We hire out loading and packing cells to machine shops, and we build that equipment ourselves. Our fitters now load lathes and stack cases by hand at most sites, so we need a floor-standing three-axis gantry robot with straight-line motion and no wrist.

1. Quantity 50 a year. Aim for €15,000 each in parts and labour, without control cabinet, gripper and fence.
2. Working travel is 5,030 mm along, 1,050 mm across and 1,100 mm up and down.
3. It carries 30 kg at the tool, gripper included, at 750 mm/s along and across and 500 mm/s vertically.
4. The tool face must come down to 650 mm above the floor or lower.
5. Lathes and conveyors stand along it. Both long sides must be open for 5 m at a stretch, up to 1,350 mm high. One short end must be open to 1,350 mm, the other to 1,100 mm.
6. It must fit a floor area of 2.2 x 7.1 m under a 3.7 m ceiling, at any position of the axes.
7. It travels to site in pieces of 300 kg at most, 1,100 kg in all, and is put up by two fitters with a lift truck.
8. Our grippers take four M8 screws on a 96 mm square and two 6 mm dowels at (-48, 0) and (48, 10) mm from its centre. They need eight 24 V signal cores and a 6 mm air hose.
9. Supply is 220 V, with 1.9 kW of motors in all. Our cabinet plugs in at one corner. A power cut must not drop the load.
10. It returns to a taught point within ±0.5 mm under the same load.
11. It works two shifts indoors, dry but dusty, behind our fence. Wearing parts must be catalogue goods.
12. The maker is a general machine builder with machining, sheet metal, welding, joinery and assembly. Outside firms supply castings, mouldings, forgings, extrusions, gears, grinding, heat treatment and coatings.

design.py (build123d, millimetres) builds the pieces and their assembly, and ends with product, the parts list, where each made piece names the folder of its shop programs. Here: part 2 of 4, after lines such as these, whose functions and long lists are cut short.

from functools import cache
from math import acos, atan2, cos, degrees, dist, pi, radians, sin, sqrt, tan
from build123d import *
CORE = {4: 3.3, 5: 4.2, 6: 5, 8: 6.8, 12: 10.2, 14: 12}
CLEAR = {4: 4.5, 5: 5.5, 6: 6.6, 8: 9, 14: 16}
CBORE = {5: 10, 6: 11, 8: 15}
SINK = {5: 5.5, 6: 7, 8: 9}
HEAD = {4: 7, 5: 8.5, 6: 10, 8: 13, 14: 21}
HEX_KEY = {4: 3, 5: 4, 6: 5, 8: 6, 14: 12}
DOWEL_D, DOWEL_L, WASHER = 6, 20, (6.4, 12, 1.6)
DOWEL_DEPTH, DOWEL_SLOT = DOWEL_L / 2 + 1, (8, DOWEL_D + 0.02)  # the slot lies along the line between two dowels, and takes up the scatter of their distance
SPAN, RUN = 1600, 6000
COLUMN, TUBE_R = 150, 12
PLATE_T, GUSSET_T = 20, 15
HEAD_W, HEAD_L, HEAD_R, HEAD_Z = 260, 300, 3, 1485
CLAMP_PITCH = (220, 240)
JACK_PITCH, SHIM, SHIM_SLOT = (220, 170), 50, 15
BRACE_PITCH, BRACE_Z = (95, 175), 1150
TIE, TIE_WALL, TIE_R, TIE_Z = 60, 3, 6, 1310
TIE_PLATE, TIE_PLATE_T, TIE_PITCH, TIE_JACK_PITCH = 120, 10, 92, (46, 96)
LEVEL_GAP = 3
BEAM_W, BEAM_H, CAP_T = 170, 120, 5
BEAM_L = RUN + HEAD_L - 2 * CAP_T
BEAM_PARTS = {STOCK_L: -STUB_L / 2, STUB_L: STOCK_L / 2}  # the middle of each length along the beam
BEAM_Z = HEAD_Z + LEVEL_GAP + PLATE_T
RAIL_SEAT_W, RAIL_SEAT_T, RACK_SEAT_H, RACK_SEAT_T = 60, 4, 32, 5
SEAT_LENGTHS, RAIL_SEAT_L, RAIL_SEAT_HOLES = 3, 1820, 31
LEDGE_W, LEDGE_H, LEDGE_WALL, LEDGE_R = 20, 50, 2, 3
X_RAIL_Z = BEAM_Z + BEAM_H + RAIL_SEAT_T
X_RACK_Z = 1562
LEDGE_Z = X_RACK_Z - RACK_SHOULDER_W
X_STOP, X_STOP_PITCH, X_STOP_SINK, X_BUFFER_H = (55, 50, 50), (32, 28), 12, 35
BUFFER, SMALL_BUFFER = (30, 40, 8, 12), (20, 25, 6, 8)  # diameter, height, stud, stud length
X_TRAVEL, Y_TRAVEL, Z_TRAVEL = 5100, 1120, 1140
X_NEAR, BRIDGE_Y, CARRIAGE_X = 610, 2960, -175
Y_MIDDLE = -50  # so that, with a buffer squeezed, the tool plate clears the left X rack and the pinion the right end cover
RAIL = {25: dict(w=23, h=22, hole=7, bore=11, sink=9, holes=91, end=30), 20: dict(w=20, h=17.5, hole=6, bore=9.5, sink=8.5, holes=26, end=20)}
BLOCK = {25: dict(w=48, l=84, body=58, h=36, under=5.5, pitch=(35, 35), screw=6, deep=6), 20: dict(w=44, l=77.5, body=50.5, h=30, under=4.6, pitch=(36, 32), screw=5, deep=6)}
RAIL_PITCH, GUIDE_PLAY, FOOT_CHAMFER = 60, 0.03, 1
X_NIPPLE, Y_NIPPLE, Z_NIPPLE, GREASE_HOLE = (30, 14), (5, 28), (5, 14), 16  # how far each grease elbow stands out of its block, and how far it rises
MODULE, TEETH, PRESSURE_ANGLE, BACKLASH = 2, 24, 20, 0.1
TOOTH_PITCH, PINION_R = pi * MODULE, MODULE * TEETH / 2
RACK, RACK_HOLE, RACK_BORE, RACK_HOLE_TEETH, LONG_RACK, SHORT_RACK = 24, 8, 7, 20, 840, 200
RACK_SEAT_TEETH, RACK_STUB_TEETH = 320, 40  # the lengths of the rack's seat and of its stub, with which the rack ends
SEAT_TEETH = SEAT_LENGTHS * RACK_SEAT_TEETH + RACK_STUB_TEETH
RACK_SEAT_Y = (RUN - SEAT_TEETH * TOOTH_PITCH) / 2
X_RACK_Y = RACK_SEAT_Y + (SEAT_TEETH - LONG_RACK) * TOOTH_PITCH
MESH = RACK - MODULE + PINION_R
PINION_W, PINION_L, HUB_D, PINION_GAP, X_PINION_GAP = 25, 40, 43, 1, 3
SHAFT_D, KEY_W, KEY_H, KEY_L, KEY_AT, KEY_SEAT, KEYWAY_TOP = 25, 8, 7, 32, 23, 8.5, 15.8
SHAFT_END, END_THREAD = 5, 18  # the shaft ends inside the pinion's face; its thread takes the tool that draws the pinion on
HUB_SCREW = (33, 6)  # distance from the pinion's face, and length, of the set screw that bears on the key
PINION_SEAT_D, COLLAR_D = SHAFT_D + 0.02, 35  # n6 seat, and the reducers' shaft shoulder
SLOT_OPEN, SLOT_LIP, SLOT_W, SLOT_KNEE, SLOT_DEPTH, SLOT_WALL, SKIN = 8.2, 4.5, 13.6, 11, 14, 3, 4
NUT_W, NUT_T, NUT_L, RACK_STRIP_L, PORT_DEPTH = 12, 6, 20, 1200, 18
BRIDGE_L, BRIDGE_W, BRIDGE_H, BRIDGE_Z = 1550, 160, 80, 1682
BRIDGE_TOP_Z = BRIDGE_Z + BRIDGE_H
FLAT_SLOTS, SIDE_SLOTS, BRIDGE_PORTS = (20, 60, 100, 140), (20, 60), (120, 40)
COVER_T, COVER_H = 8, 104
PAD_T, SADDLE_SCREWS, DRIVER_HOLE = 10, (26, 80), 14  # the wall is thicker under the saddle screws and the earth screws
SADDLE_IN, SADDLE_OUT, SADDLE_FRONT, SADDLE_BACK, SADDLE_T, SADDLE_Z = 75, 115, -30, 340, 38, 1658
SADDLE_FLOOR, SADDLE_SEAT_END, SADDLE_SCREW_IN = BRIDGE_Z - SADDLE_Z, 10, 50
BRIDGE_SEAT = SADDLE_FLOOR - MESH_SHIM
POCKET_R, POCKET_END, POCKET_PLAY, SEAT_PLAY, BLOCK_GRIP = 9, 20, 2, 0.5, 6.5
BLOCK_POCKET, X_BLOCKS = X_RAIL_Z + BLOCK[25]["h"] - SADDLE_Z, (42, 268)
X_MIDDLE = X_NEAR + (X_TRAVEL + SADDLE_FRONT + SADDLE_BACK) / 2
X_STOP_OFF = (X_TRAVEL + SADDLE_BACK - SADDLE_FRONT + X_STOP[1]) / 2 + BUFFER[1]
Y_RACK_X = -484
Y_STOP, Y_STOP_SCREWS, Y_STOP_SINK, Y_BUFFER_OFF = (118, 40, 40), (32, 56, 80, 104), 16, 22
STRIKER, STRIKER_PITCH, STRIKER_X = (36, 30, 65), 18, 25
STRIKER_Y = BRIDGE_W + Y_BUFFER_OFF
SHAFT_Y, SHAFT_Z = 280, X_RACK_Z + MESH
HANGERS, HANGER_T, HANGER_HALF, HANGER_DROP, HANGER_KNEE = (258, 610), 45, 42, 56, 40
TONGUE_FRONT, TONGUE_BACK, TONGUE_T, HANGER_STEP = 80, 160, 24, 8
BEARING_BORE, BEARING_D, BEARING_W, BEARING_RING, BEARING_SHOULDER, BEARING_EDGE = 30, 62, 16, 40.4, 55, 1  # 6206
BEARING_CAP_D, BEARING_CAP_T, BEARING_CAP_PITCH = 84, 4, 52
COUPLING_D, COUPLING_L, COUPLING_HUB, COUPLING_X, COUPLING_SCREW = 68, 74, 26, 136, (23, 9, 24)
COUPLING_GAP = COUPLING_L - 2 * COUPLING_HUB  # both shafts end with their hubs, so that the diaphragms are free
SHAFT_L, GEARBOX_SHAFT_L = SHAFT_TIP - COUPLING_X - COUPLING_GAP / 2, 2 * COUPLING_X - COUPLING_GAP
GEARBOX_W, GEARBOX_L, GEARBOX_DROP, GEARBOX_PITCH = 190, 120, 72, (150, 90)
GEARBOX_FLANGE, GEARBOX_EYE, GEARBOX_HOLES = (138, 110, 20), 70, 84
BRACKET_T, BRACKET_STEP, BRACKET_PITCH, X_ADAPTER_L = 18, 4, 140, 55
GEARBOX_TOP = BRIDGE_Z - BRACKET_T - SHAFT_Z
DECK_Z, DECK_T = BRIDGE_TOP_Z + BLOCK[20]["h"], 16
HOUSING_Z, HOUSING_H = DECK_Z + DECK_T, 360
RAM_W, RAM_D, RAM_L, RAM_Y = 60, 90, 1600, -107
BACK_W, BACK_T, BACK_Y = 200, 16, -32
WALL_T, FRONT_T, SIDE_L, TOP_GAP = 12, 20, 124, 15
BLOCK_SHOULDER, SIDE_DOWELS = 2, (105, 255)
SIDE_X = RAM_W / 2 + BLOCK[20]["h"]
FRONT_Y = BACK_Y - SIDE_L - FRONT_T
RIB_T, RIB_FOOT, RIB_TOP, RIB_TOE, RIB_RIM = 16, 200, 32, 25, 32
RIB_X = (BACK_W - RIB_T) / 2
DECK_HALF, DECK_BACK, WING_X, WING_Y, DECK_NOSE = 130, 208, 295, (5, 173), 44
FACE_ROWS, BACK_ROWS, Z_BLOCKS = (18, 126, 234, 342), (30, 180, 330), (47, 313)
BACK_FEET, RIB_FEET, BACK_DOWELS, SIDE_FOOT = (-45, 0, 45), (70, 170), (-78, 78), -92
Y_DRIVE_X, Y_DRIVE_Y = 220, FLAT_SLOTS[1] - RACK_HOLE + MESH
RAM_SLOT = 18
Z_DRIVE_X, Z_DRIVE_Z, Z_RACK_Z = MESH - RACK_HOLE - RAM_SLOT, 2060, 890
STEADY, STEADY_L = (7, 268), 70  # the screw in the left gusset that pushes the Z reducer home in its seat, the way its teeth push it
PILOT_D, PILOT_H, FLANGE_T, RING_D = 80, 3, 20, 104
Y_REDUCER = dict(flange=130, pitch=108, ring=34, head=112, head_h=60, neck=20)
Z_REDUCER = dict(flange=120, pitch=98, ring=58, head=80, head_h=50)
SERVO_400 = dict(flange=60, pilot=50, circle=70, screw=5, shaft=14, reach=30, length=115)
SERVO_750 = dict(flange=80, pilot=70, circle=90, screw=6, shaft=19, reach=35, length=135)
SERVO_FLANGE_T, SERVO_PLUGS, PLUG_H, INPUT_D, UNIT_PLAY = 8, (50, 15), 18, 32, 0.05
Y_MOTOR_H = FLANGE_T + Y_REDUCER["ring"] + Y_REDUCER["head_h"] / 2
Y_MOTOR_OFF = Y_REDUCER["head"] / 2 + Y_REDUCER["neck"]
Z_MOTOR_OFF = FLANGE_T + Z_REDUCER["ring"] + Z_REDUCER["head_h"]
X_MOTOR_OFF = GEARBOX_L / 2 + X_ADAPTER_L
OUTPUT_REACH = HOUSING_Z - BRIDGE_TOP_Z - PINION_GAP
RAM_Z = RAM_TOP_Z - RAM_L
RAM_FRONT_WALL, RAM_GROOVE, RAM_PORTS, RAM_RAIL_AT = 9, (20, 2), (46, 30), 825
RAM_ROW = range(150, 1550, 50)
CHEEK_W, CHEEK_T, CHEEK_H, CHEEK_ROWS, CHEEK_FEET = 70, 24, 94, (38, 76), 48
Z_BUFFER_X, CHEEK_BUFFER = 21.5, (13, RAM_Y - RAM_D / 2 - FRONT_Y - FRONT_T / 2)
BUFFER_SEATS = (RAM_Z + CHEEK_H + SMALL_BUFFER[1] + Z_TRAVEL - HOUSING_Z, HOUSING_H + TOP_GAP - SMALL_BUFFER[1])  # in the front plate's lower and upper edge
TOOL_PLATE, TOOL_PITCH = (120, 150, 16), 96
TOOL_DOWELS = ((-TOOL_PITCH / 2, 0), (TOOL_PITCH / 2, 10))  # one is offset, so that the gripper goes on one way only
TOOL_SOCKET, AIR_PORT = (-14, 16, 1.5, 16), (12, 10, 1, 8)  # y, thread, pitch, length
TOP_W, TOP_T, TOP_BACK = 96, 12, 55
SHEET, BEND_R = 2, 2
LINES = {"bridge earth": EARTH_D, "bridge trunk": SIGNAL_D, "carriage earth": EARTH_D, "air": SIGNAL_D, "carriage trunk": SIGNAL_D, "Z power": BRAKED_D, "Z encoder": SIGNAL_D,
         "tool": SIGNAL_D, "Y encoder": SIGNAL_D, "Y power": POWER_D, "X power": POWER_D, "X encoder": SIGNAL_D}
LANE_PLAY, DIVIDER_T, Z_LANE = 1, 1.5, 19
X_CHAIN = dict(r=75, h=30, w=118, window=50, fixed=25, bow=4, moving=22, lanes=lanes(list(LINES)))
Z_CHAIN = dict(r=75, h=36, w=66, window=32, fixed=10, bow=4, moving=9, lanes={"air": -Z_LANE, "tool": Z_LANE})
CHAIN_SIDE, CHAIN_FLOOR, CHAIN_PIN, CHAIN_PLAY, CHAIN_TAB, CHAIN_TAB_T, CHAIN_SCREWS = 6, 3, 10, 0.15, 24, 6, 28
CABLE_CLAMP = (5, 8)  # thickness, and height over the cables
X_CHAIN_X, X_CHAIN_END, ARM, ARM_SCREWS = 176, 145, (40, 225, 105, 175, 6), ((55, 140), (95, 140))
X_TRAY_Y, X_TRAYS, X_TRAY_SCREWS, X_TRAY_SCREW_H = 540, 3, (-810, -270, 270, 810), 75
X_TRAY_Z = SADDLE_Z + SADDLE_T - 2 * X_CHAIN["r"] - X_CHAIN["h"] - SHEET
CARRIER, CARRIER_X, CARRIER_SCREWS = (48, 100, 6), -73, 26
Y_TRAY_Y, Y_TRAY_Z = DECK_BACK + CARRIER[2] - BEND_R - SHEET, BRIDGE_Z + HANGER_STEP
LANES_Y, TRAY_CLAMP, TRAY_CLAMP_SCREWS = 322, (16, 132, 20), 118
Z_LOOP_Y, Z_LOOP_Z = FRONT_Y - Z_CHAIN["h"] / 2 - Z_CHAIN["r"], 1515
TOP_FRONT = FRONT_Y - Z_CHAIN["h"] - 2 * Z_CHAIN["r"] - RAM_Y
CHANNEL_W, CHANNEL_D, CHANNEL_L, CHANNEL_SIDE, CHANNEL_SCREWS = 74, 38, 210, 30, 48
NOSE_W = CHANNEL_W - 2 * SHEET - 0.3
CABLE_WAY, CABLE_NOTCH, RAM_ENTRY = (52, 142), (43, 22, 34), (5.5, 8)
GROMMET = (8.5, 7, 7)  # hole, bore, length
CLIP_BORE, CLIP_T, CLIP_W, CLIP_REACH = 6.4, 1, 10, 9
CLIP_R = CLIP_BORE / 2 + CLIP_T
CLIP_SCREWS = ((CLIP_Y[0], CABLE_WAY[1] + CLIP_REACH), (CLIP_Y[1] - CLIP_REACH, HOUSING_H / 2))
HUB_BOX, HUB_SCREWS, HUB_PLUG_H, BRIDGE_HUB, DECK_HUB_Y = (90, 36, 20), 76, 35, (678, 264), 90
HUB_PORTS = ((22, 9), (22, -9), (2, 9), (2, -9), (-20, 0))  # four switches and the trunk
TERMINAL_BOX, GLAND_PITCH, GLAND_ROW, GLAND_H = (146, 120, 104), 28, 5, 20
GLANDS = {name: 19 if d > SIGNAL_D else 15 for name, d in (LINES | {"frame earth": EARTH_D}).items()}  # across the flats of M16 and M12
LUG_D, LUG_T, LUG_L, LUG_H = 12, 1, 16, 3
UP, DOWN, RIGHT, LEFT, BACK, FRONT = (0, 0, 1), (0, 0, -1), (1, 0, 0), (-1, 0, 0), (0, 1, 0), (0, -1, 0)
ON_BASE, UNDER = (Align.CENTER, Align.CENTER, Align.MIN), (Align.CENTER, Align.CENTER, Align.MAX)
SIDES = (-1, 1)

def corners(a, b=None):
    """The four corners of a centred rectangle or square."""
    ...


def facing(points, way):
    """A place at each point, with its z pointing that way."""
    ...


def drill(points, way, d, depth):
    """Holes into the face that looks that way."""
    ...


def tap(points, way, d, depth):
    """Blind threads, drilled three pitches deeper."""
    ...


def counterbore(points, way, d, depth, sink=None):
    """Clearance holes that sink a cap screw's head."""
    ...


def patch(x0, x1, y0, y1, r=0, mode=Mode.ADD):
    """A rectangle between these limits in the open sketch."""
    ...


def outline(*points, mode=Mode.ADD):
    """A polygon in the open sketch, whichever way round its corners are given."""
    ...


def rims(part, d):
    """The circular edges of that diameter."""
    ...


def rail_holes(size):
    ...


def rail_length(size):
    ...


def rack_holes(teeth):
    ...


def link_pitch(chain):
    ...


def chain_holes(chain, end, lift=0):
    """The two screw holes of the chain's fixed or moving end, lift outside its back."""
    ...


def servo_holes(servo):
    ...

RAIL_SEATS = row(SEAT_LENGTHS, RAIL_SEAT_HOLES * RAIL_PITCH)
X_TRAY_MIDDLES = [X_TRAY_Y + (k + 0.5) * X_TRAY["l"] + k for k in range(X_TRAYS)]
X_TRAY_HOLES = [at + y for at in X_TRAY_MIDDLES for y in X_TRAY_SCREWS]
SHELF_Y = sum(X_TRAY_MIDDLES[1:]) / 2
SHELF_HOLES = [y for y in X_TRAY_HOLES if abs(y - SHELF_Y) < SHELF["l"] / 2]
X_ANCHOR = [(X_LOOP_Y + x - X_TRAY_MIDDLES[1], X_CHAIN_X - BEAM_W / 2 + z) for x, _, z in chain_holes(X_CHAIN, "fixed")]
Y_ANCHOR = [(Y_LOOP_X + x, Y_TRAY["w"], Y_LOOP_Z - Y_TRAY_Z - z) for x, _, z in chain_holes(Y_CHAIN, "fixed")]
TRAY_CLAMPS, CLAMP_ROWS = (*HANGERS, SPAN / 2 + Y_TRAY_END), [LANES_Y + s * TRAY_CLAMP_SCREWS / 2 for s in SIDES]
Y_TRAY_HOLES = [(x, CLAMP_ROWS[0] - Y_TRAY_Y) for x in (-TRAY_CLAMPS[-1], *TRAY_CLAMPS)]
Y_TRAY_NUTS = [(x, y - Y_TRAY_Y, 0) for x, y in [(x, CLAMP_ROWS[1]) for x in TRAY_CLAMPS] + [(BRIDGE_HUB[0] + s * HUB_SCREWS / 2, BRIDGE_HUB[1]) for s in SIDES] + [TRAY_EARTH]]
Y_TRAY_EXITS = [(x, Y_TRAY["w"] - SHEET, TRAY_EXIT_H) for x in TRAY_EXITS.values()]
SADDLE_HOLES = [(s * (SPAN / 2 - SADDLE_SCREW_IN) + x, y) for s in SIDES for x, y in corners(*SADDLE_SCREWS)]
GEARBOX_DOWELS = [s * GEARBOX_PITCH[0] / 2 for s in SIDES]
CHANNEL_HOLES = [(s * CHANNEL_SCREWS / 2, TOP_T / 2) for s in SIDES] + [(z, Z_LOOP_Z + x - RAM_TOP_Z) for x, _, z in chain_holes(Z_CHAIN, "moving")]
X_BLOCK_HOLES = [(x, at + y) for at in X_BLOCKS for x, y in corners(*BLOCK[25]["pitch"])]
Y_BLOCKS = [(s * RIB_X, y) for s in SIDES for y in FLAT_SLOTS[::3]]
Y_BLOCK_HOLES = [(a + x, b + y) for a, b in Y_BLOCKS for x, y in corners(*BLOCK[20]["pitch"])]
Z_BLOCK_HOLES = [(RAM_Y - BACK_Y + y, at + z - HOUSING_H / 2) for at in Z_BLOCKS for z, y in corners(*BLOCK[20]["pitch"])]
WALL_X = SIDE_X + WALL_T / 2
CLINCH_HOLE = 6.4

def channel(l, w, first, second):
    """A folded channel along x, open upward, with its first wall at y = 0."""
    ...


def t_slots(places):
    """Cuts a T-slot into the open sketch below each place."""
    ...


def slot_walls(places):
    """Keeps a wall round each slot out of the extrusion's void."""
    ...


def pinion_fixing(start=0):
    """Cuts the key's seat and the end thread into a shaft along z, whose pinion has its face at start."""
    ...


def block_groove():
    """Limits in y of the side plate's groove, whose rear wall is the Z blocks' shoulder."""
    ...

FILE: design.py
def make_side_plate():
    """Carries two Z blocks; turned over, it serves on the other side. The left one is dowelled, and sets the ram's plumb and the depth of its mesh."""
    with BuildPart() as plate:
        with BuildSketch():
            patch(-BLOCK_SHOULDER, WALL_T, -SIDE_L, 0)
            patch(-BLOCK_SHOULDER, 0, *block_groove(), mode=Mode.SUBTRACT)
        extrude(amount=HOUSING_H / 2, both=True)
        counterbore([(WALL_T, y, z) for y, z in Z_BLOCK_HOLES], RIGHT, 5, WALL_T)
        nipple = HOUSING_H / 2 - Z_BLOCKS[0] - BLOCK[20]["l"] / 2 - Z_NIPPLE[0]
        drill([(WALL_T, RAM_Y - BACK_Y, s * nipple) for s in SIDES], RIGHT, GREASE_HOLE, WALL_T)
        tap([(WALL_T / 2, 0, z - HOUSING_H / 2) for z in BACK_ROWS], BACK, 6, 14)
        drill([(WALL_T / 2, 0, z - HOUSING_H / 2) for z in SIDE_DOWELS], BACK, DOWEL_D, DOWEL_DEPTH)
        tap([(WALL_T / 2, -SIDE_L, z - HOUSING_H / 2) for z in FACE_ROWS], FRONT, 5, 12)
        for s in SIDES:
            tap([(WALL_T / 2, SIDE_FOOT, s * HOUSING_H / 2)], (0, 0, s), 6, 14)
        tap(sorted({(-BLOCK_SHOULDER, y - BACK_Y, s * (z - HOUSING_H / 2)) for y, z in CLIP_SCREWS for s in SIDES}), LEFT, 4, 8)
    return plate.part


def make_front_plate():
    """Takes both ends of the ram's travel: two buffers stand in its upper notch, and the cheek's two run into the lower one."""
    (at, wide, deep), (lower, upper) = CABLE_NOTCH, BUFFER_SEATS
    with BuildPart() as plate:
        with BuildSketch(Plane.XZ):
            patch(-SIDE_X - WALL_T, SIDE_X + WALL_T, -DECK_T, HOUSING_H)
            with Locations(*[(s * at, HOUSING_H) for s in SIDES]):
                RectangleRounded(wide, 2 * deep, POCKET_R, mode=Mode.SUBTRACT)
            patch(-at, at, upper, HOUSING_H, mode=Mode.SUBTRACT)
            patch(-CHEEK_W / 2 - POCKET_PLAY, CHEEK_W / 2 + POCKET_PLAY, -2 * DECK_T, lower, POCKET_R, Mode.SUBTRACT)
        extrude(amount=-FRONT_T)
        counterbore([(s * WALL_X, 0, z) for s in SIDES for z in FACE_ROWS], FRONT, 5, FRONT_T)
        drill([(z, 0, Z_LOOP_Z + x - HOUSING_Z) for x, _, z in chain_holes(Z_CHAIN, "fixed")], FRONT, 5, FRONT_T)
        tap([(s * Z_BUFFER_X, FRONT_T / 2, upper) for s in SIDES], UP, SMALL_BUFFER[2], SMALL_BUFFER[3] + 2)
    return plate.part


def make_housing_gusset():
    with BuildPart() as rib:
        with BuildSketch(Plane.YZ):
            outline((0, 0), (RIB_FOOT, 0), (RIB_FOOT, RIB_TOE), (RIB_TOP, HOUSING_H), (0, HOUSING_H))
        extrude(amount=RIB_T / 2, both=True)
        with BuildSketch(Plane.YZ) as window:
            wide = RIB_FOOT - 2 * RIB_RIM
            outline((RIB_RIM, RIB_RIM), (RIB_RIM + wide, RIB_RIM), (RIB_RIM, RIB_RIM + wide * (HOUSING_H - RIB_TOE) / (RIB_FOOT - RIB_TOP)))
            fillet(window.vertices(), 10)
        extrude(amount=RIB_T, both=True, mode=Mode.SUBTRACT)
        tap([(0, 0, z) for z in FACE_ROWS], FRONT, 6, 14)
        tap([(0, y - BACK_Y - BACK_T, 0) for y in RIB_FEET], DOWN, 6, 14)
        drill([(RIB_T / 2, *STEADY)], RIGHT, 6, RIB_T)
    return rib.part


# ---- Ram

def ram_section():
    slots = [Location((s * RAM_W / 2, 0), -90 * s) for s in SIDES] + [Location((s * RAM_SLOT, RAM_D / 2), 0) for s in SIDES]
    with BuildSketch() as void:
        patch(SKIN - RAM_W / 2, RAM_W / 2 - SKIN, RAM_FRONT_WALL - RAM_D / 2, RAM_D / 2 - SKIN)
        slot_walls(slots)
        with Locations(*corners(*RAM_PORTS)):
            Rectangle(12, 12, mode=Mode.SUBTRACT)
        fillet(void.vertices(), 1.5)
    with BuildSketch() as section:
        RectangleRounded(RAM_W, RAM_D, 3)
        t_slots(slots)
        add(void.sketch, mode=Mode.SUBTRACT)
        with Locations((0, -RAM_D / 2)):
            RectangleRounded(RAM_GROOVE[0], 2 * RAM_GROOVE[1], 1, mode=Mode.SUBTRACT)
        with Locations(*corners(*RAM_PORTS)):
            Circle(CORE[6] / 2, mode=Mode.SUBTRACT)
    return section.sketch


def make_ram():
    section = ram_section()
    with BuildPart() as ram:
        extrude(section, amount=RAM_L)
        drill([(x, y, RAM_L) for x, y in corners(*RAM_PORTS)], UP, 6, PORT_DEPTH)
        drill([(0, -RAM_D / 2, z) for z in RAM_ROW], FRONT, 8, RAM_FRONT_WALL)
        drill([(s * RAM_SLOT, -RAM_D / 2, z) for s in SIDES for z in CHEEK_ROWS], FRONT, 6, RAM_FRONT_WALL)
        drill([(s * RAM_ENTRY[0], -RAM_D / 2, RAM_L - RAM_ENTRY[1]) for s in SIDES], FRONT, GROMMET[0], RAM_FRONT_WALL)
    return ram.part


def make_cheek():
    with BuildPart() as cheek:
        Box(CHEEK_W, CHEEK_T, CHEEK_H, align=(Align.CENTER, Align.MAX, Align.MIN))
        counterbore([(s * RAM_SLOT, -CHEEK_T, z) for s in SIDES for z in CHEEK_ROWS], FRONT, 6, CHEEK_T)
        tap([(s * CHEEK_FEET / 2, -CHEEK_T / 2, 0) for s in SIDES], DOWN, 6, 14)
        tap([(s * CHEEK_BUFFER[0], -CHEEK_BUFFER[1], CHEEK_H) for s in SIDES], UP, SMALL_BUFFER[2], SMALL_BUFFER[3] + 2)
    return cheek.part


def make_tool_plate():
    w, l, t = TOOL_PLATE
    with BuildPart() as plate:
        with BuildSketch():
            RectangleRounded(w, l, 3)
        extrude(amount=t)
        counterbore([(x, y, 0) for x, y in corners(CHEEK_FEET, RAM_D + CHEEK_T)], DOWN, 6, t)
        drill([(x, y, 0) for x, y in corners(TOOL_PITCH)], DOWN, 8, t)  # the gripper's screws and dowels
        drill([(x, y, 0) for x, y in TOOL_DOWELS], DOWN, DOWEL_D, t)
        for y, d, *_ in (TOOL_SOCKET, AIR_PORT):
            drill([(0, y, 0)], DOWN, d, t)
    return plate.part


def make_top_plate():
    """Lands on the housing's buffers, so that the ram can't drop out, and carries the chain bracket."""
    with BuildPart() as plate:
        with BuildSketch() as plan:
            half = [(NOSE_W / 2, TOP_FRONT), (NOSE_W / 2, TOP_FRONT + CHANNEL_D + 2), (TOP_W / 2, TOP_FRONT + CHANNEL_D + 16), (TOP_W / 2, TOP_BACK)]
            outline(*half, *[(-x, y) for x, y in reversed(half)])
            fillet(plan.vertices().group_by(Axis.Y)[1], 10)
            ends = plan.vertices().group_by(Axis.Y)
            fillet(ends[0] + ends[-1], 3)
        extrude(amount=TOP_T)
        counterbore([(x, y, TOP_T) for x, y in corners(*RAM_PORTS)], UP, 6, TOP_T)
        tap([(x, TOP_FRONT, z) for x, z in CHANNEL_HOLES[:2]], FRONT, 5, 12)
        for s in SIDES:
            tap([(s * NOSE_W / 2, TOP_FRONT - SHEET + CHANNEL_SIDE, TOP_T / 2)], (s, 0, 0), 5, 12)
    return plate.part


def make_chain_bracket():
    with BuildPart() as bracket:
        with Locations(Plane((-CHANNEL_W / 2, 0, TOP_T - CHANNEL_L / 2), x_dir=UP, z_dir=BACK)):
            add(channel(CHANNEL_L, CHANNEL_W, CHANNEL_D, CHANNEL_D))
        drill([(CHANNEL_W / 2, CHANNEL_SIDE, TOP_T / 2)], RIGHT, CLEAR[5], CHANNEL_W)
        drill([(x, 0, z) for x, z in CHANNEL_HOLES], FRONT, CLEAR[5], SHEET)
    return bracket.part


# ---- Bought guides, gearing and drives

def rail_profile(size, play=0):
    """Corners of the rail's waisted section, grown by play."""
    w, h = RAIL[size]["w"] / 2 + play, RAIL[size]["h"]
    half = [(w - FOOT_CHAMFER, 0), (w, FOOT_CHAMFER), (w, h - 13 + play), (w - 3, h - 10 + play), (w - 3, h - 7 - play), (w, h - 4 - play), (w, h - 1.5 + play), (w - 1.5, h + play)]
    return half + [(-y, z) for y, z in reversed(half)]


def make_rail(size):
    r = RAIL[size]
    with BuildPart() as rail:
        with BuildSketch(Plane.YZ):
            outline(*rail_profile(size))
        extrude(amount=rail_length(size) / 2, both=True)
        mouths = [(x, 0, r["h"]) for x in rail_holes(size)]
        drill(mouths, UP, r["hole"], r["h"])
        drill(mouths, UP, r["bore"], r["sink"])
    return rail.part


def make_block(size, nipple):
    b, (out, rise) = BLOCK[size], nipple
    with BuildPart() as block:
        with Locations((0, 0, b["under"])):
            Box(b["body"], b["w"], b["h"] - b["under"], align=ON_BASE)
            Box(b["l"], b["w"] - 2, b["h"] - b["under"] - 1, align=ON_BASE)  # return caps with wipers
        with Locations(*facing([(b["l"] / 2, 0, b["h"] - 6)], RIGHT)):
            Cylinder(3, out + 3, align=ON_BASE)  # grease nipple
        with Locations((b["l"] / 2 + out, 0, b["h"] - 6)):
            Cylinder(2.5, rise, align=ON_BASE)  # its elbow points through the plate on the block
        with BuildSketch(Plane.YZ):
            outline(*rail_profile(size, GUIDE_PLAY))
        extrude(amount=b["l"], both=True, mode=Mode.SUBTRACT)
        drill([(x, y, b["h"]) for x, y in corners(*b["pitch"])], UP, b["screw"], b["deep"])
    return block.part


def make_rack(teeth):
    """Lies on z = 0 with its teeth toward +y, and begins and ends in the middle of a gap."""
    slope, line = tan(radians(PRESSURE_ANGLE)), RACK - MODULE
    root = line - 1.25 * MODULE
    flank = [(s * (TOOTH_PITCH / 4 - (y - line) * slope), y) for s, y in ((-1, root), (-1, RACK), (1, RACK), (1, root))]
    with BuildPart() as rack:
        with BuildSketch():
            outline((0, 0), (0, root), *[((k + 0.5) * TOOTH_PITCH + x, y) for k in range(teeth) for x, y in flank], (teeth * TOOTH_PITCH, root), (teeth * TOOTH_PITCH, 0))
        extrude(amount=RACK)
        with BuildSketch(Plane.YZ):
            outline((0, 0), (FOOT_CHAMFER, 0), (0, FOOT_CHAMFER))
        extrude(amount=teeth * TOOTH_PITCH, mode=Mode.SUBTRACT)
        mouths = [(x, RACK_HOLE, RACK) for x in rack_holes(teeth)]
        drill(mouths, UP, RACK_BORE, RACK)
        drill(mouths, UP, CBORE[6], SINK[6])
    return rack.part


def make_pinion():
    base = PINION_R * cos(radians(PRESSURE_ANGLE))
    root, radii = PINION_R - 1.25 * MODULE, [base + (PINION_R + MODULE - base) * k / 4 for k in range(5)]

    def involute(r):
        angle = acos(min(base / r, 1))
        return tan(angle) - angle

    def flank(tooth, side, r):
        angle = 2 * pi * tooth / TEETH + side * ((TOOTH_PITCH / 2 - BACKLASH) / (2 * PINION_R) + involute(PINION_R) - involute(r))
        return r * cos(angle), r * sin(angle)

    with BuildPart() as pinion:
        with BuildSketch():
            with BuildLine():
                for k in range(TEETH):
                    for s in SIDES:
                        Line(flank(k, s, root), flank(k, s, base))
                        Spline(*[flank(k, s, r) for r in radii])
                    Line(flank(k, -1, radii[-1]), flank(k, 1, radii[-1]))
                    Line(flank(k, 1, root), flank(k + 1, -1, root))
            make_face()
        extrude(amount=PINION_W, dir=UP)
        with Locations((0, 0, PINION_W)):
            Cylinder(root - 1, 1, align=ON_BASE)
        with Locations((0, 0, PINION_L)):
            Cylinder(HUB_D / 2, PINION_L - PINION_W - 1, align=UNDER)
        Hole(SHAFT_D / 2)
        Box(KEYWAY_TOP, KEY_W, PINION_L, align=(Align.MIN, Align.CENTER, Align.MIN), mode=Mode.SUBTRACT)
        drill([(HUB_D / 2 + 1, 0, HUB_SCREW[0])], RIGHT, 6, HUB_SCREW[1] + 1)
    return pinion.part


@cache
def make_key():
    with BuildPart(mode=Mode.PRIVATE) as key:
        with BuildSketch():
            SlotOverall(KEY_L, KEY_W)
        extrude(amount=KEY_H)
    return key.part


def make_ring(bore, d, width, edge=0):
    with BuildPart() as ring:
        Cylinder(d / 2, width, align=ON_BASE)
        Hole(bore / 2)
        if edge:
            chamfer(rims(ring, bore), edge)
    return ring.part


def make_shim(thickness):
    """Its slot slips round a screw at the origin; its back ends just inside the head plate's edge, and stands out of the saddle as a grip."""
    back = (HEAD_W - CLAMP_PITCH[0]) / 2 - 1
    with BuildPart() as shim:
        with BuildSketch():
            patch(back - SHIM, back, -SHIM / 2, SHIM / 2, 3)
            Circle(SHIM_SLOT / 2, mode=Mode.SUBTRACT)
            patch(-SHIM, 0, -SHIM_SLOT / 2, SHIM_SLOT / 2, mode=Mode.SUBTRACT)
        extrude(amount=thickness)
    return shim.part


def make_coupling():
    """Double diaphragm coupling with two slit clamping hubs."""
    x, seat, z = COUPLING_SCREW
    with BuildPart() as coupling:
        Cylinder(COUPLING_D / 2 - 6, COUPLING_L)
        Cylinder(COUPLING_D / 2, COUPLING_L - 2 * COUPLING_HUB - 8)
        with Locations(*[(0, 0, s * (COUPLING_L - COUPLING_HUB) / 2) for s in SIDES]):
            Cylinder(COUPLING_D / 2, COUPLING_HUB)
            Box(COUPLING_D, 2, COUPLING_HUB, align=(Align.MIN, Align.CENTER, Align.CENTER), mode=Mode.SUBTRACT)
        Hole(SHAFT_D / 2)
        Cylinder(SHAFT_D / 2 + 3, COUPLING_GAP, mode=Mode.SUBTRACT)
        mouths = [(x, COUPLING_D / 2, s * z) for s in SIDES]
        drill(mouths, BACK, 8, COUPLING_D)
        counterbore(mouths, BACK, 8, COUPLING_D / 2, COUPLING_D / 2 - seat)
    return coupling.part


def motor_seat(plane, servo, depth):
    """Cuts a servo's pilot recess, its four threads and the bore of the input hub into a reducer's face."""
    drill([plane.origin], plane.z_dir, servo["pilot"], 4)
    drill([plane.origin], plane.z_dir, INPUT_D + 2 * UNIT_PLAY, depth)
    drill([plane.from_local_coords(p) for p in servo_holes(servo)], plane.z_dir, servo["screw"], 15)


X_MOTOR_SEAT = Plane((0, X_MOTOR_OFF, 0), x_dir=UP, z_dir=BACK)
Y_MOTOR_SEAT = Plane((0, Y_MOTOR_OFF, Y_MOTOR_H), x_dir=DOWN, z_dir=BACK)
Z_MOTOR_SEAT = Plane.XY.offset(Z_MOTOR_OFF)


def make_gearbox_case():
    w, h, t = GEARBOX_FLANGE
    face = -GEARBOX_L / 2 - t
    with BuildPart() as case:
        with BuildSketch(Plane.YZ):
            patch(-GEARBOX_L / 2, GEARBOX_L / 2, -GEARBOX_DROP, GEARBOX_TOP, 5)
        extrude(amount=GEARBOX_W / 2, both=True)
        with BuildSketch(Plane.XZ):
            RectangleRounded(w, h, 6)
        extrude(amount=-face)
        with BuildSketch(X_MOTOR_SEAT):
            RectangleRounded(SERVO_750["flange"] + 4, SERVO_750["flange"] + 4, 6)
        extrude(amount=-X_ADAPTER_L)
        drill([(0, face, 0)], FRONT, GEARBOX_EYE, 8)
        drill([(x, face, z) for x, z in corners(GEARBOX_HOLES)], FRONT, 10, t)
        drill([(x, y, GEARBOX_TOP) for x, y in corners(*GEARBOX_PITCH)], UP, 8, 20)
        drill([(x, 0, GEARBOX_TOP) for x in GEARBOX_DOWELS], UP, DOWEL_D, DOWEL_DEPTH)
        drill([(GEARBOX_W / 2, 0, 0)], RIGHT, SHAFT_D + 2 * UNIT_PLAY, GEARBOX_W)
        Cylinder(INPUT_D + UNIT_PLAY, INPUT_D + 10 + 2 * UNIT_PLAY, rotation=(0, 90, 0), mode=Mode.SUBTRACT)
        motor_seat(X_MOTOR_SEAT, SERVO_750, X_MOTOR_OFF)
    return case.part


def make_gearbox_output():
    with BuildPart() as shaft:
        Cylinder(SHAFT_D / 2, GEARBOX_SHAFT_L)
        chamfer(shaft.edges().filter_by(GeomType.CIRCLE), 1)
        Cylinder(INPUT_D, INPUT_D + 10)  # crown wheel
    return shaft.part


def make_input_hub(servo, length):
    """A reducer's input, with the clamping bore for the servo's keyed shaft; z = 0 is the motor's seat."""
    with BuildPart() as hub:
        with Locations((0, 0, -5)):
            Cylinder(INPUT_D / 2, length - 5, align=UNDER)
        drill([(0, 0, 0)], UP, servo["shaft"], servo["reach"])
        Box(servo["shaft"] / 2 + 2.2, servo["screw"], servo["reach"], align=(Align.MIN, Align.CENTER, Align.MAX), mode=Mode.SUBTRACT)
    return hub.part


def make_reducer_flange(reducer):
    with BuildPart() as flange:
        with BuildSketch():
            RectangleRounded(reducer["flange"], reducer["flange"], 10)
        extrude(amount=FLANGE_T / 2)
        Cylinder(RING_D / 2, FLANGE_T, align=ON_BASE)
        Cylinder((PILOT_D - 0.03) / 2, PILOT_H, align=UNDER)
        Hole(COLLAR_D / 2 + UNIT_PLAY)
        drill([(x, y, 0) for x, y in corners(reducer["pitch"])], DOWN, CLEAR[8], FLANGE_T)
    return flange.part


def make_reducer_ring(reducer):
    with BuildPart() as ring:
        with Locations((0, 0, FLANGE_T)):
            Cylinder(RING_D / 2 - 1, reducer["ring"], align=ON_BASE)
        Hole(INPUT_D + UNIT_PLAY)
    return ring.part


def make_reducer_output(top):
    """The keyed output shaft with its planet carrier, which ends top above the flange's seat."""
    with BuildPart() as shaft:
        with Locations((0, 0, FLANGE_T + UNIT_PLAY)):
            Cylinder(PINION_SEAT_D / 2, OUTPUT_REACH - SHAFT_END + FLANGE_T + UNIT_PLAY, align=UNDER)
            Cylinder(COLLAR_D / 2, OUTPUT_REACH - PINION_L + FLANGE_T + UNIT_PLAY, align=UNDER)
            Cylinder(INPUT_D, top - FLANGE_T - 2 * UNIT_PLAY, align=ON_BASE)
        chamfer(shaft.edges().group_by(Axis.Z)[0], 1)
        pinion_fixing(-OUTPUT_REACH)
    return shaft.part


def make_bevel_head():
    r = Y_REDUCER
    base = FLANGE_T + r["ring"]
    with BuildPart() as head:
        with BuildSketch(Plane.XY.offset(base)) as plan:
            Rectangle(r["head"], r["head"])
            chamfer(plan.vertices(), 19)
        extrude(amount=r["head_h"])
        with BuildSketch(Y_MOTOR_SEAT):
            RectangleRounded(SERVO_400["flange"], SERVO_400["flange"] + 4, 3)
        extrude(amount=-r["neck"])
        drill([(0, 0, base)], DOWN, 2 * (INPUT_D + UNIT_PLAY), r["head_h"] / 2 + 20)
        motor_seat(Y_MOTOR_SEAT, SERVO_400, Y_MOTOR_OFF)
    return head.part


def make_motor_adapter():
    r = Z_REDUCER
    with BuildPart() as adapter:
        with BuildSketch(Z_MOTOR_SEAT):
            RectangleRounded(r["head"], r["head"], 6)
        extrude(amount=-r["head_h"])
        with Locations((0, 0, FLANGE_T + r["ring"])):
            Cylinder(RING_D / 2, 15, align=ON_BASE)
        motor_seat(Z_MOTOR_SEAT, SERVO_750, r["head_h"])
    return adapter.part


def rotor_shape(servo, play, mode):
    """The rotor's shaft, and its magnet drum inside the motor."""
    Cylinder(servo["shaft"] / 2 + play, 2 * servo["reach"], mode=mode)
    with Locations((0, 0, 20 - play)):
        Cylinder(servo["flange"] / 4 + play, servo["length"] - 55 + 2 * play, align=ON_BASE, mode=mode)


def make_servo(servo):
    """Stands on its flange; the power and encoder plugs point along +x."""
    a, length = servo["flange"], servo["length"]
    with BuildPart() as motor:
        with BuildSketch():
            RectangleRounded(a, a, 5)
        extrude(amount=length)
        with BuildSketch(Plane.XY.offset(SERVO_FLANGE_T)):
            with Locations(*corners(a)):
                relief = a - servo["circle"] / sqrt(2) + HEAD[servo["screw"]] + 4
                RectangleRounded(relief, relief, 6)
        extrude(amount=length, mode=Mode.SUBTRACT)
        with BuildSketch(Plane.XY.offset(length - 32)):  # seam of the encoder's cover
            Rectangle(a, a)
            Rectangle(a - 2, a - 2, mode=Mode.SUBTRACT)
        extrude(amount=1.5, mode=Mode.SUBTRACT)
        Cylinder((servo["pilot"] - 0.03) / 2, 3, align=UNDER)
        with Locations(*facing([(a / 2, 0, length - z) for z in SERVO_PLUGS], RIGHT)):
            Box(22, 22, 4, align=ON_BASE)
            Cylinder(9, PLUG_H, align=ON_BASE)
        drill([(x, y, 0) for x, y in servo_holes(servo)], DOWN, CLEAR[servo["screw"]], SERVO_FLANGE_T)
        rotor_shape(servo, UNIT_PLAY, Mode.SUBTRACT)
    return motor.part


def make_rotor(servo):
    with BuildPart() as rotor:
        rotor_shape(servo, 0, Mode.ADD)
        with Locations((0, 0, -8)):
            Box(servo["shaft"] / 2 + 2, servo["screw"], servo["reach"] - 10, align=(Align.MIN, Align.CENTER, Align.MAX))  # key
    return rotor.part

# ---- Bought chains, electrics and fasteners

def make_chain_link(chain, end=None):
    """A link along x with its back at +y: outer cheeks with eyes at the origin, inner cheeks with pins a pitch on.
    The fixed end has only the pins and the moving end only the eyes, at the origin, and each a cable clamp and a tab for two screws."""
    h, w, pitch = chain["h"] / 2, chain["w"] / 2, link_pitch(chain)
    pin_x, clear, reach = 0 if end else pitch, h + 0.5, h + CHAIN_TAB
    first, last = {None: (clear, pitch - clear), "fixed": (-reach, -clear), "moving": (clear, reach)}[end]
    split, inside, out = w - CHAIN_SIDE / 2, w - CHAIN_SIDE, 1 if end == "moving" else -1
    foot = chain.get("foot", 0) * (end == "fixed")
    with BuildPart() as link:
        with BuildSketch(Plane.XY.offset(inside - 1)):
            patch(first, last, -h, h)
        extrude(amount=CHAIN_SIDE + 1)
        if end != "fixed":
            with BuildSketch(Plane.XY.offset(split + CHAIN_PLAY)):
                Circle(h)
                patch(0, first, -h, h)
                Circle(CHAIN_PIN / 2 + CHAIN_PLAY, mode=Mode.SUBTRACT)
            extrude(amount=CHAIN_SIDE / 2 - CHAIN_PLAY)
        if end != "moving":
            with BuildSketch(Plane.XY.offset(inside)):
                with Locations((pin_x, 0)):
                    Circle(h)
                patch(last, pin_x, -h, h)
            extrude(amount=CHAIN_SIDE / 2)
            with Locations((pin_x, 0, split)):
                Cylinder(CHAIN_PIN / 2, CHAIN_SIDE / 2 - 0.5, align=ON_BASE)
        if end:
            with BuildSketch():
                patch(first, last, h - CHAIN_TAB_T, h + foot)
                patch(out * clear, out * (clear + CABLE_CLAMP[0]), -CABLE_CLAMP[1], h)
            extrude(amount=inside)
        else:
            gap = h * tan(pi / 2 / chain["bow"]) + 0.5  # the lips meet when the chain is straight, and at its bend radius
            for back, belly, z in ((0.3, gap, chain["window"] / 2), (pitch / 4, pitch / 4, 0)):
                with BuildSketch(Plane.XY.offset(z)):
                    patch(back, pitch - back, h - CHAIN_FLOOR, h)
                    patch(belly, pitch - belly, -h, CHAIN_FLOOR - h)
                extrude(amount=inside - 0.5 - z)
        mirror(about=Plane.XY)
        if end:
            for name, across in chain["lanes"].items():
                drill([(out * clear, 0, across)], (-out, 0, 0), LINES[name], CABLE_CLAMP[0])
            drill([(out * (h + CHAIN_TAB / 2), h + foot, s * CHAIN_SCREWS / 2) for s in SIDES], BACK, 5 if end == "moving" else CLEAR[5], CHAIN_TAB_T + foot)
        else:
            walls = sorted({round(across + s * (LINES[name] + LANE_PLAY + DIVIDER_T) / 2, 2) for name, across in chain["lanes"].items() for s in SIDES})
            with Locations(*[(pitch / 2, 0, z) for z in walls[1:-1]]):
                Box(pitch / 4, 2 * h - CHAIN_FLOOR, DIVIDER_T)
    return link.part


def make_buffer(d, h, stud, stud_l):
    with BuildPart() as buffer:
        Cylinder(d / 2, h, align=ON_BASE)
        fillet(buffer.edges().group_by(Axis.Z)[-1], d / 5)
        Cylinder(stud / 2, stud_l, align=UNDER)
    return buffer.part


def make_pin(d, length):
    """A dowel, or the threaded barrel of a limit switch with its sensing face on z = 0."""
    with BuildPart() as pin:
        Cylinder(d / 2, length, align=ON_BASE)
        chamfer(pin.edges().filter_by(GeomType.CIRCLE), 0.6)
    return pin.part


def make_grommet(d, bore, length):
    with BuildPart() as grommet:
        Cylinder(d / 2 + 1, 1, align=ON_BASE)
        Cylinder(d / 2, length, align=UNDER)
        Hole(bore / 2)
    return grommet.part


def make_cable_clamp():
    """Grips each line at its lane; its two halves are drawn as one."""
    l, _, h = TRAY_CLAMP
    with BuildPart() as clamp:
        Box(*TRAY_CLAMP, align=ON_BASE)
        for name, across in X_CHAIN["lanes"].items():
            drill([(l / 2, across, h / 2)], RIGHT, LINES[name], l)
        drill([(0, s * TRAY_CLAMP_SCREWS / 2, h) for s in SIDES], UP, CLEAR[5], h)
    return clamp.part


def make_lead_clip():
    """A P-clip with its screw at the origin and its eye along y; the two layers of its tab are drawn as one."""
    with BuildPart() as clip:
        with BuildSketch(Plane.XZ):
            patch(-CLIP_W / 2, CLIP_REACH, 0, 2 * CLIP_T)
            with Locations((CLIP_REACH, CLIP_R)):
                Circle(CLIP_R)
                Circle(CLIP_BORE / 2, mode=Mode.SUBTRACT)
        extrude(amount=CLIP_W / 2, both=True)
        drill([(0, 0, 0)], DOWN, CLEAR[4], 2 * CLIP_T)
    return clip.part


def make_earth_lug():
    with BuildPart() as lug:
        with BuildSketch():
            Circle(LUG_D / 2)
            patch(0, LUG_L, -2, 2)
            Circle(CLEAR[5] / 2, mode=Mode.SUBTRACT)
        extrude(amount=LUG_T)
        with Locations(*facing([(LUG_L, 0, LUG_H)], RIGHT)):
            Cylinder(2.5, LUG_L / 2, align=UNDER)
    return lug.part


def make_distributor():
    with BuildPart() as box:
        with BuildSketch():
            RectangleRounded(*HUB_BOX[:2], 5)
        extrude(amount=HUB_BOX[2])
        with Locations(*[(x, y, HUB_BOX[2]) for x, y in HUB_PORTS]):
            Cylinder(5, HUB_PLUG_H, align=ON_BASE)  # M8 sockets, each with its straight plug
        drill([(s * HUB_SCREWS / 2, 0, 0) for s in SIDES], DOWN, CLEAR[5], HUB_BOX[2])
    return box.part


def gland(name):
    """Where a line enters the terminal box."""
    tier, column = divmod(list(GLANDS).index(name), GLAND_ROW)
    return ((GLAND_ROW - 1) / 2 - column) * GLAND_PITCH, TERMINAL_BOX[2] / 2 + (tier - 1) * GLAND_PITCH, TERMINAL_BOX[1] / 2 + GLAND_H


def make_terminal_box():
    """Three rows of cable glands above, the keyed power and signal sockets for the cabinet's leads behind, and the air inlet below."""
    w, h, d = TERMINAL_BOX
    with BuildPart() as box:
        with BuildSketch(Plane.XZ):
            RectangleRounded(w, BRACE_PITCH[1] + 25, 6)
        extrude(amount=-4)
        with BuildSketch(Plane.XZ):
            RectangleRounded(w, h, 5)
        extrude(amount=-d)
        with BuildSketch(Plane.XY.offset(h / 2)):
            for name, flats in GLANDS.items():
                with Locations(gland(name)[:2]):
                    RegularPolygon(flats / 2, 6, major_radius=False)
        extrude(amount=GLAND_H)
        with Locations((0, d / 2, -h / 2)):
            Cylinder(7, 20, align=UNDER)
        with Locations(*[(s * w / 4, d, 0) for s in SIDES]):
            Box(43, 28, 95, align=(Align.CENTER, Align.MIN, Align.CENTER))
        drill([(x, 0, z) for x, z in corners(*BRACE_PITCH)], FRONT, CLEAR[6], 4)
    return box.part


def make_fitting(d, length, bore, deep):
    """A panel socket or push-in air fitting, screwed in from above."""
    with BuildPart() as fitting:
        with BuildSketch():
            RegularPolygon(d / 2 + 1.5, 6, major_radius=False)
        extrude(amount=5)
        Cylinder(6, PLUG_H, align=ON_BASE)
        Cylinder(d / 2, length, align=UNDER)
        drill([(0, 0, -length)], DOWN, bore, deep)
    return fitting.part


@cache
def make_cap_screw(d, length):
    with BuildPart() as screw:
        Cylinder(HEAD[d] / 2, d, align=ON_BASE)
        Cylinder(d / 2, length, align=UNDER)
        with BuildSketch(Plane.XY.offset(d)):
            RegularPolygon(HEX_KEY[d] / 2, 6, major_radius=False)
        extrude(amount=-0.55 * d, mode=Mode.SUBTRACT)
    return screw.part


@cache
def make_button_screw(d, length):
    rim, high = (d + 4.5) / 2, 0.55 * d
    with BuildPart() as screw:
        with BuildSketch(Plane.XZ):
            with BuildLine():
                Polyline((0.4 * d, high), (0, high), (0, -length), (d / 2, -length), (d / 2, 0), (rim, 0), (rim, 0.4))
                RadiusArc((0.4 * d, high), (rim, 0.4), d + 1)
            make_face()
        revolve(axis=Axis.Z)
        with BuildSketch(Plane.XY.offset(high)):
            RegularPolygon((d - 2) / 2, 6, major_radius=False)
        extrude(amount=-0.35 * d, mode=Mode.SUBTRACT)
    return screw.part


def make_hex_bolt(d, length, flats, height):
    with BuildPart() as bolt:
        with BuildSketch():
            RegularPolygon(flats / 2, 6, major_radius=False)
        extrude(amount=height)
        Cylinder(d / 2, length, align=UNDER)
    return bolt.part


def make_set_screw(d, length):
    with BuildPart() as screw:
        Cylinder(d / 2, length, align=UNDER)
        chamfer(screw.edges().group_by(Axis.Z)[0], 0.6)
        with BuildSketch():
            RegularPolygon(d / 4, 6, major_radius=False)
        extrude(amount=-0.4 * length, mode=Mode.SUBTRACT)
    return screw.part


def make_nut(d, flats, height):
    with BuildPart() as nut:
        with BuildSketch():
            RegularPolygon(flats / 2, 6, major_radius=False)
        extrude(amount=height)
        Hole(d / 2)
    return nut.part


def make_clinch_nut():
    with BuildPart() as nut:
        Cylinder(4.35, 2, align=ON_BASE)
        Cylinder(CLINCH_HOLE / 2, 0.9, align=UNDER)
        Hole(2.5)
    return nut.part


def make_slot_nut(d):
    with BuildPart() as nut:
        Box(NUT_L, NUT_W + 1, NUT_T, align=UNDER)
        Box(NUT_L, SLOT_OPEN - 0.4, SLOT_LIP - 1, align=ON_BASE)
        Hole(d / 2)
    return nut.part


if __name__ == "__main__":
    # ---- Where every copy sits

    def frame(origin, x_dir, z_dir):
        return Location(Plane(origin, x_dir=x_dir, z_dir=z_dir))

    def on(bases, points, way=UP):
        """Places that face that way at these points of each base."""
        return [base * p for base in bases for p in facing(points, way)]

    def below(places, depth):
        return [p * Pos(0, 0, -depth) for p in places]

    def slot_nuts(screws, grip, along=RIGHT):
        """The nuts behind the slot's lips for screws that pass through grip."""
        return [frame(p.position, along, p.z_axis.direction) for p in below(screws, grip + SLOT_LIP)]

    def meshing(rack, along, gap=PINION_GAP):
        """A pinion that has rolled so far along that rack."""
        return rack * Pos(along, MESH, gap) * Rot(0, 0, -90 - degrees(along / PINION_R))

    ground, bridge, carriage = Location(), Pos(0, BRIDGE_Y, 0), Pos(CARRIAGE_X, BRIDGE_Y, 0)
    columns = [Pos(s * SPAN / 2, y, 0) * Rot(0, 0, 90 + 90 * s) for s in SIDES for y in (0, RUN)]
    beams = [Pos(s * SPAN / 2, RUN / 2, BEAM_Z) for s in SIDES]
    rail_seats = [Pos(s * SPAN / 2, X_MIDDLE, X_RAIL_Z) for s in SIDES]
    saddles = [bridge * Pos(s * SPAN / 2, 0, SADDLE_Z) for s in SIDES]
    gearbox, deck, ram = bridge * Pos(0, SHAFT_Y, SHAFT_Z), carriage * Pos(0, 0, DECK_Z), carriage * Pos(0, RAM_Y, RAM_Z)
    y_reducer = carriage * Pos(Y_DRIVE_X, Y_DRIVE_Y, HOUSING_Z)
    z_reducer = carriage * frame((Z_DRIVE_X, BACK_Y + BACK_T, Z_DRIVE_Z), DOWN, BACK)
    inner_face, rack_l = SPAN / 2 - BEAM_W / 2, LONG_RACK * TOOTH_PITCH
    at = {}

    # Frame
    at["Foot plate"] = columns
    at["Column tube"] = [c * Pos(0, 0, HEAD_Z / 2) for c in columns]
    at["Head plate"] = [c * Pos(0, 0, HEAD_Z - PLATE_T) for c in columns]
    at["Foot gusset"] = [c * Rot(0, 0, a) * frame((COLUMN / 2, 0, PLATE_T), RIGHT, FRONT) for c in columns for a in range(0, 360, 90)]
    at["Head gusset"] = [c * Rot(0, 0, a) * frame((COLUMN / 2, 0, HEAD_Z - PLATE_T), RIGHT, BACK) for c in columns for a in (90, 270)]
    at["Tie tube"] = [Pos(0, 0, TIE_Z)]
    at["Tie plate"] = [frame((s * (SPAN - COLUMN) / 2, 0, TIE_Z), BACK, (-s, 0, 0)) for s in SIDES]
    at["Tie washer"] = on(at["Tie plate"], [(x, y, TIE_PLATE_T) for x, y in corners(TIE_PITCH)])
    at["Tie screw"] = below(at["Tie washer"], -WASHER[2])
    at["Jack screw"] = on(at["Head plate"], [(x, y, LEVEL_GAP) for x, y in corners(*JACK_PITCH)], DOWN)
    at["Clamp bolt"] = on(at["Head plate"], [(x, y, 0) for x, y in corners(*CLAMP_PITCH)], DOWN)
    at["Shim"] = [Pos(c.position) * frame((s * CLAMP_PITCH[0] / 2, e * CLAMP_PITCH[1] / 2, HEAD_Z), (s, 0, 0), UP) for s in SIDES for c in columns for e in SIDES]
    for name, beam in zip(("Left", "Right"), beams):
        at[f"{name} beam tube"], at[f"{name} beam stub"] = ([beam * Pos(0, y, 0)] for y in BEAM_PARTS.values())
    at["Rail seat"] = [p * Pos(0, y, 0) * Rot(0, 0, 90 + 90 * s) for s, p in zip(SIDES, rail_seats) for y in RAIL_SEATS]
    at["Beam pad"] = [c * Pos(0, 0, BEAM_Z - PLATE_T) for c in columns]
    at["Beam cap"] = [b * frame((0, e * (BEAM_L + CAP_T) / 2, 0), (-s, 0, 0), (0, s, 0)) for s, b in zip(SIDES, beams) for e in SIDES]
    middles = [RACK_SEAT_TEETH * (k + 0.5) for k in range(SEAT_LENGTHS)], [SEAT_TEETH - RACK_STUB_TEETH / 2]
    at["Rack seat"], at["Rack seat stub"] = ([frame((s * inner_face, RACK_SEAT_Y + k * TOOTH_PITCH, LEDGE_Z), (-s, 0, 0), UP) for s in SIDES for k in teeth] for teeth in middles)
    at["Rack ledge"], at["Rack ledge stub"] = ([Pos(s * (inner_face - LEDGE_W / 2), RUN / 2 + y, LEDGE_Z - LEDGE_H / 2) for s in SIDES] for y in BEAM_PARTS.values())
    at["Long rail"] = [p * Rot(0, 0, 90) for p in rail_seats]
    at["Long rail screw"] = on(at["Long rail"], [(x, 0, RAIL[25]["h"] - RAIL[25]["sink"]) for x in rail_holes(25)])
    at["Long rack"] = [frame((s * (inner_face - RACK_SEAT_T), X_RACK_Y + (s > 0) * rack_l, X_RACK_Z), (0, -s, 0), (-s, 0, 0)) for s in SIDES]
    at["Stop pad"] = at["X stop"] = [p * Rot(0, 0, a) * Pos(0, -X_STOP_OFF, 0) for a in (0, 180) for p in rail_seats]
    at["X stop screw"] = on(at["X stop"], [(x, y, X_STOP[2] - X_STOP_SINK) for x, y in corners(*X_STOP_PITCH)])
    at["X tray"] = [frame((SPAN / 2 + BEAM_W / 2, y, X_TRAY_Z), FRONT, UP) for y in X_TRAY_MIDDLES]
    at["Glide shelf"] = [frame((SPAN / 2 + BEAM_W / 2 + SHEET, SHELF_Y, X_TRAY_Z + X_CHAIN["h"]), FRONT, UP)]
    at["Terminal box"] = [Pos(SPAN / 2, RUN + COLUMN / 2, BRACE_Z)]
    at["Terminal box screw"] = on(at["Terminal box"], [(x, 4, z) for x, z in corners(*BRACE_PITCH)], BACK)

    # Bridge and cross shaft
    at["X block"] = [Pos(s * SPAN / 2, BRIDGE_Y + y, X_RAIL_Z) * Rot(0, 0, a) for s in SIDES for y, a in zip(X_BLOCKS, (90, -90))]
    at["Left saddle"], at["Right saddle"], at["Chain arm"] = saddles[:1], saddles[1:], below(saddles[1:], -SADDLE_T)
    at["X block screw"] = on(saddles, [(x, y, BLOCK_POCKET + BLOCK_GRIP) for x, y in X_BLOCK_HOLES])
    at["Arm screw"] = on(at["Chain arm"], [(x, y, ARM[4]) for x, y in ARM_SCREWS])
    at["Mesh shim"] = [p * frame((-s * (SADDLE_SCREW_IN + SADDLE_SCREWS[0] / 2), (BRIDGE_W + e * SADDLE_SCREWS[1]) / 2, BRIDGE_SEAT), (-s, 0, 0), UP) for s, p in zip(SIDES, saddles) for e in SIDES]
    at["Bridge beam"] = [bridge * Pos(0, BRIDGE_W / 2, BRIDGE_Z + BRIDGE_H / 2)]
    at["Saddle screw"] = on(at["Bridge beam"], [(x, y, PAD_T - BRIDGE_H / 2) for x, y in SADDLE_HOLES])
    at["End cover"] = [at["Bridge beam"][0] * frame((s * BRIDGE_L / 2, 0, 0), (0, s, 0), (s, 0, 0)) for s in SIDES]
    at["Cover screw"] = on(at["End cover"], [(x, y, COVER_T / 2) for x, y in corners(*BRIDGE_PORTS)])
    at["Hanger"] = [gearbox * Pos(s * x, 0, 0) for s in SIDES for x in HANGERS]
    at["Bearing inner ring"] = at["Bearing outer ring"] = on(at["Hanger"], [(BEARING_W / 2, 0, 0)], LEFT)
    at["Bearing cap"] = on(at["Hanger"], [(-HANGER_T / 2, 0, 0)], LEFT)
    at["Bearing cap screw"] = on(at["Bearing cap"], [(x, y, BEARING_CAP_T) for x, y in corners(BEARING_CAP_PITCH)])
    at["Gearbox case"], at["Gearbox output"] = [gearbox], [gearbox * Rot(0, 90, 0)]
    at["Gearbox bracket"] = [gearbox * Pos(0, 0, GEARBOX_TOP)]
    at["Gearbox screw"] = on(at["Gearbox bracket"], [(x, y, BRACKET_T - SINK[8]) for x, y in corners(*GEARBOX_PITCH)])
    at["Bracket screw"] = on([bridge], [(s * BRACKET_PITCH / 2, y, BRIDGE_Z - BRACKET_T) for s in SIDES for y in FLAT_SLOTS[2:]], DOWN)
    at["Coupling"] = [gearbox * frame((s * COUPLING_X, 0, 0), FRONT, RIGHT) for s in SIDES]
    at["Coupling screw"] = on(at["Coupling"], [(*COUPLING_SCREW[:2], s * COUPLING_SCREW[2]) for s in SIDES], BACK)
    at["Y stop"] = [bridge * frame((Y_MIDDLE + STRIKER_X + s * ((Y_TRAVEL + STRIKER[0]) / 2 + BUFFER[1]), BRIDGE_W, BRIDGE_Z + SIDE_SLOTS[1]), (s, 0, 0), BACK) for s in SIDES]
    at["Slot screw"] = (on(at["Hanger"], [(0, y - SHAFT_Y, BRIDGE_Z - TONGUE_T - SHAFT_Z) for y in FLAT_SLOTS[2:]], DOWN)
                        + on(at["Y stop"], [(x, 0, Y_STOP[2] - Y_STOP_SINK) for x in Y_STOP_SCREWS]))
    at["Slot nut M8"] = slot_nuts(at["Slot screw"], TONGUE_T) + slot_nuts(at["Bracket screw"], BRACKET_T)
    at["Y tray"] = [bridge * Pos(0, Y_TRAY_Y, Y_TRAY_Z)]
    at["Tray screw"] = (facing([(SPAN / 2 + BEAM_W / 2 + SHEET * (2 if y in SHELF_HOLES else 1), y, X_TRAY_Z + X_TRAY_SCREW_H) for y in X_TRAY_HOLES], RIGHT)
                        + on(at["Y tray"], [(*Y_TRAY_HOLES[0], SHEET)]))
    at["Clinch nut"] = on(at["X tray"][1:2], [(-x, y, 0) for x, y in X_ANCHOR], DOWN) + on(at["Y tray"], Y_ANCHOR, BACK) + on(at["Y tray"], Y_TRAY_NUTS, DOWN)
    at["Tray grommet"] = on(at["Y tray"], Y_TRAY_EXITS, FRONT)
    at["Cable clamp"] = [bridge * Pos(x, LANES_Y, Y_TRAY_Z + SHEET) for x in TRAY_CLAMPS]
    at["Cable clamp screw"] = on(at["Cable clamp"], [(0, s * TRAY_CLAMP_SCREWS / 2, TRAY_CLAMP[2]) for s in SIDES])
    at["Buffer"] = on(at["X stop"], [(0, X_STOP[1] / 2, X_BUFFER_H)], BACK) + on(at["Y stop"], [(0, 0, Y_BUFFER_OFF)], LEFT)

    # Rails and racks of bridge and ram
    at["Short rail"] = [bridge * Pos(0, y, BRIDGE_TOP_Z) for y in FLAT_SLOTS[::3]] + [ram * frame((s * RAM_W / 2, 0, RAM_RAIL_AT), UP, (s, 0, 0)) for s in SIDES]
    at["Rail strip"] = below(at["Short rail"], SLOT_LIP)
    at["Short rail screw"] = on(at["Short rail"], [(x, 0, RAIL[20]["h"] - RAIL[20]["sink"]) for x in rail_holes(20)])
    at["Short rack"] = [bridge * Pos(Y_RACK_X, FLAT_SLOTS[1] - RACK_HOLE, BRIDGE_TOP_Z), ram * frame((-RAM_SLOT - RACK_HOLE, RAM_D / 2, Z_RACK_Z - RAM_Z), UP, BACK)]
    at["Rack strip"] = [p * Pos(SHORT_RACK * TOOTH_PITCH / 2, RACK_HOLE, -SLOT_LIP) for p in at["Short rack"]]
    at["Long rack screw"] = on(at["Long rack"], [(x, RACK_HOLE, RACK - SINK[6]) for x in rack_holes(LONG_RACK)])
    at["Short rack screw"] = on(at["Short rack"], [(x, RACK_HOLE, RACK - SINK[6]) for x in rack_holes(SHORT_RACK)])

    # Pinions and drives
    rolled = BRIDGE_Y + SHAFT_Y - X_RACK_Y
    at["Pinion"] = [meshing(at["Long rack"][0], rolled, X_PINION_GAP), meshing(at["Long rack"][1], rack_l - rolled, X_PINION_GAP),
                    meshing(at["Short rack"][0], CARRIAGE_X + Y_DRIVE_X - Y_RACK_X), meshing(at["Short rack"][1], Z_DRIVE_Z - Z_RACK_Z)]
    at["Key"] = [p * frame((KEY_SEAT, 0, KEY_AT), UP, RIGHT) for p in at["Pinion"]]
    at["Hub screw"] = on(at["Pinion"], [(HUB_D / 2, 0, HUB_SCREW[0])], RIGHT)
    at["Half shaft"], at["Pinion spacer"] = at["Pinion"][:2], below(at["Pinion"][:2], -PINION_L)
    at["Y reducer flange"] = at["Y reducer ring gear"] = at["Y reducer head"] = [y_reducer]
    at["Z reducer flange"] = at["Z reducer ring gear"] = at["Z reducer adapter"] = [z_reducer]
    at["Y reducer output"], at["Z reducer output"] = below(at["Pinion"][2:3], -OUTPUT_REACH), below(at["Pinion"][3:], -OUTPUT_REACH)
    at["Reducer screw"] = [p for base, r in ((y_reducer, Y_REDUCER), (z_reducer, Z_REDUCER)) for p in on([base], [(x, y, FLANGE_T / 2) for x, y in corners(r["pitch"])])]
    at["X motor"] = at["X rotor"] = at["Gearbox input"] = [gearbox * X_MOTOR_SEAT.location]
    at["Y motor"] = at["Y rotor"] = at["Y reducer input"] = [y_reducer * Y_MOTOR_SEAT.location]
    at["Z motor"] = at["Z rotor"] = at["Z reducer input"] = [z_reducer * Z_MOTOR_SEAT.location]
    at["Motor screw M6"] = on(at["X motor"] + at["Z motor"], [(x, y, SERVO_FLANGE_T) for x, y in servo_holes(SERVO_750)])
    at["Motor screw M5"] = on(at["Y motor"], [(x, y, SERVO_FLANGE_T) for x, y in servo_holes(SERVO_400)])

    # Carriage
    at["Y block"] = [carriage * Pos(x, y, BRIDGE_TOP_Z) * Rot(0, 0, 180 * (x < 0)) for x, y in Y_BLOCKS]
    at["Carriage plate"], at["Striker"] = [deck], [deck * Pos(STRIKER_X, STRIKER_Y, 0)]
    at["Chain carrier"] = [deck * frame((CARRIER_X, DECK_BACK, DECK_T), RIGHT, BACK)]
    at["Y block screw"] = on([deck], [(x, y, DECK_T - SINK[5]) for x, y in Y_BLOCK_HOLES])
    at["Striker screw"] = on(at["Striker"], [(s * STRIKER_PITCH / 2, 0, DECK_T - SINK[8]) for s in SIDES])
    at["Back plate"], at["Front plate"] = [carriage * Pos(0, BACK_Y, HOUSING_Z)], [carriage * Pos(0, FRONT_Y, HOUSING_Z)]
    at["Side plate"] = [carriage * Pos(s * SIDE_X, BACK_Y, HOUSING_Z + HOUSING_H / 2) * Rot(0, 90 - 90 * s, 0) for s in SIDES]
    at["Housing gusset"] = [carriage * Pos(s * RIB_X, BACK_Y + BACK_T, HOUSING_Z) for s in SIDES]
    at["Steady nut"] = on(at["Housing gusset"][:1], [(-RIB_T / 2, *STEADY)], LEFT)
    at["Steady screw"] = on(at["Housing gusset"][:1], [(RIB_X + Z_DRIVE_X - Z_REDUCER["flange"] / 2 - STEADY_L, *STEADY)], LEFT)
    at["Dowel"] = (on(at["Back plate"], [(x, BACK_T / 2, -DOWEL_L / 2) for x in BACK_DOWELS]) + on(at["Back plate"], [(-WALL_X, -DOWEL_L / 2, z) for z in SIDE_DOWELS], BACK)
                   + on(at["Gearbox bracket"], [(x, 0, -DOWEL_L / 2) for x in GEARBOX_DOWELS]))
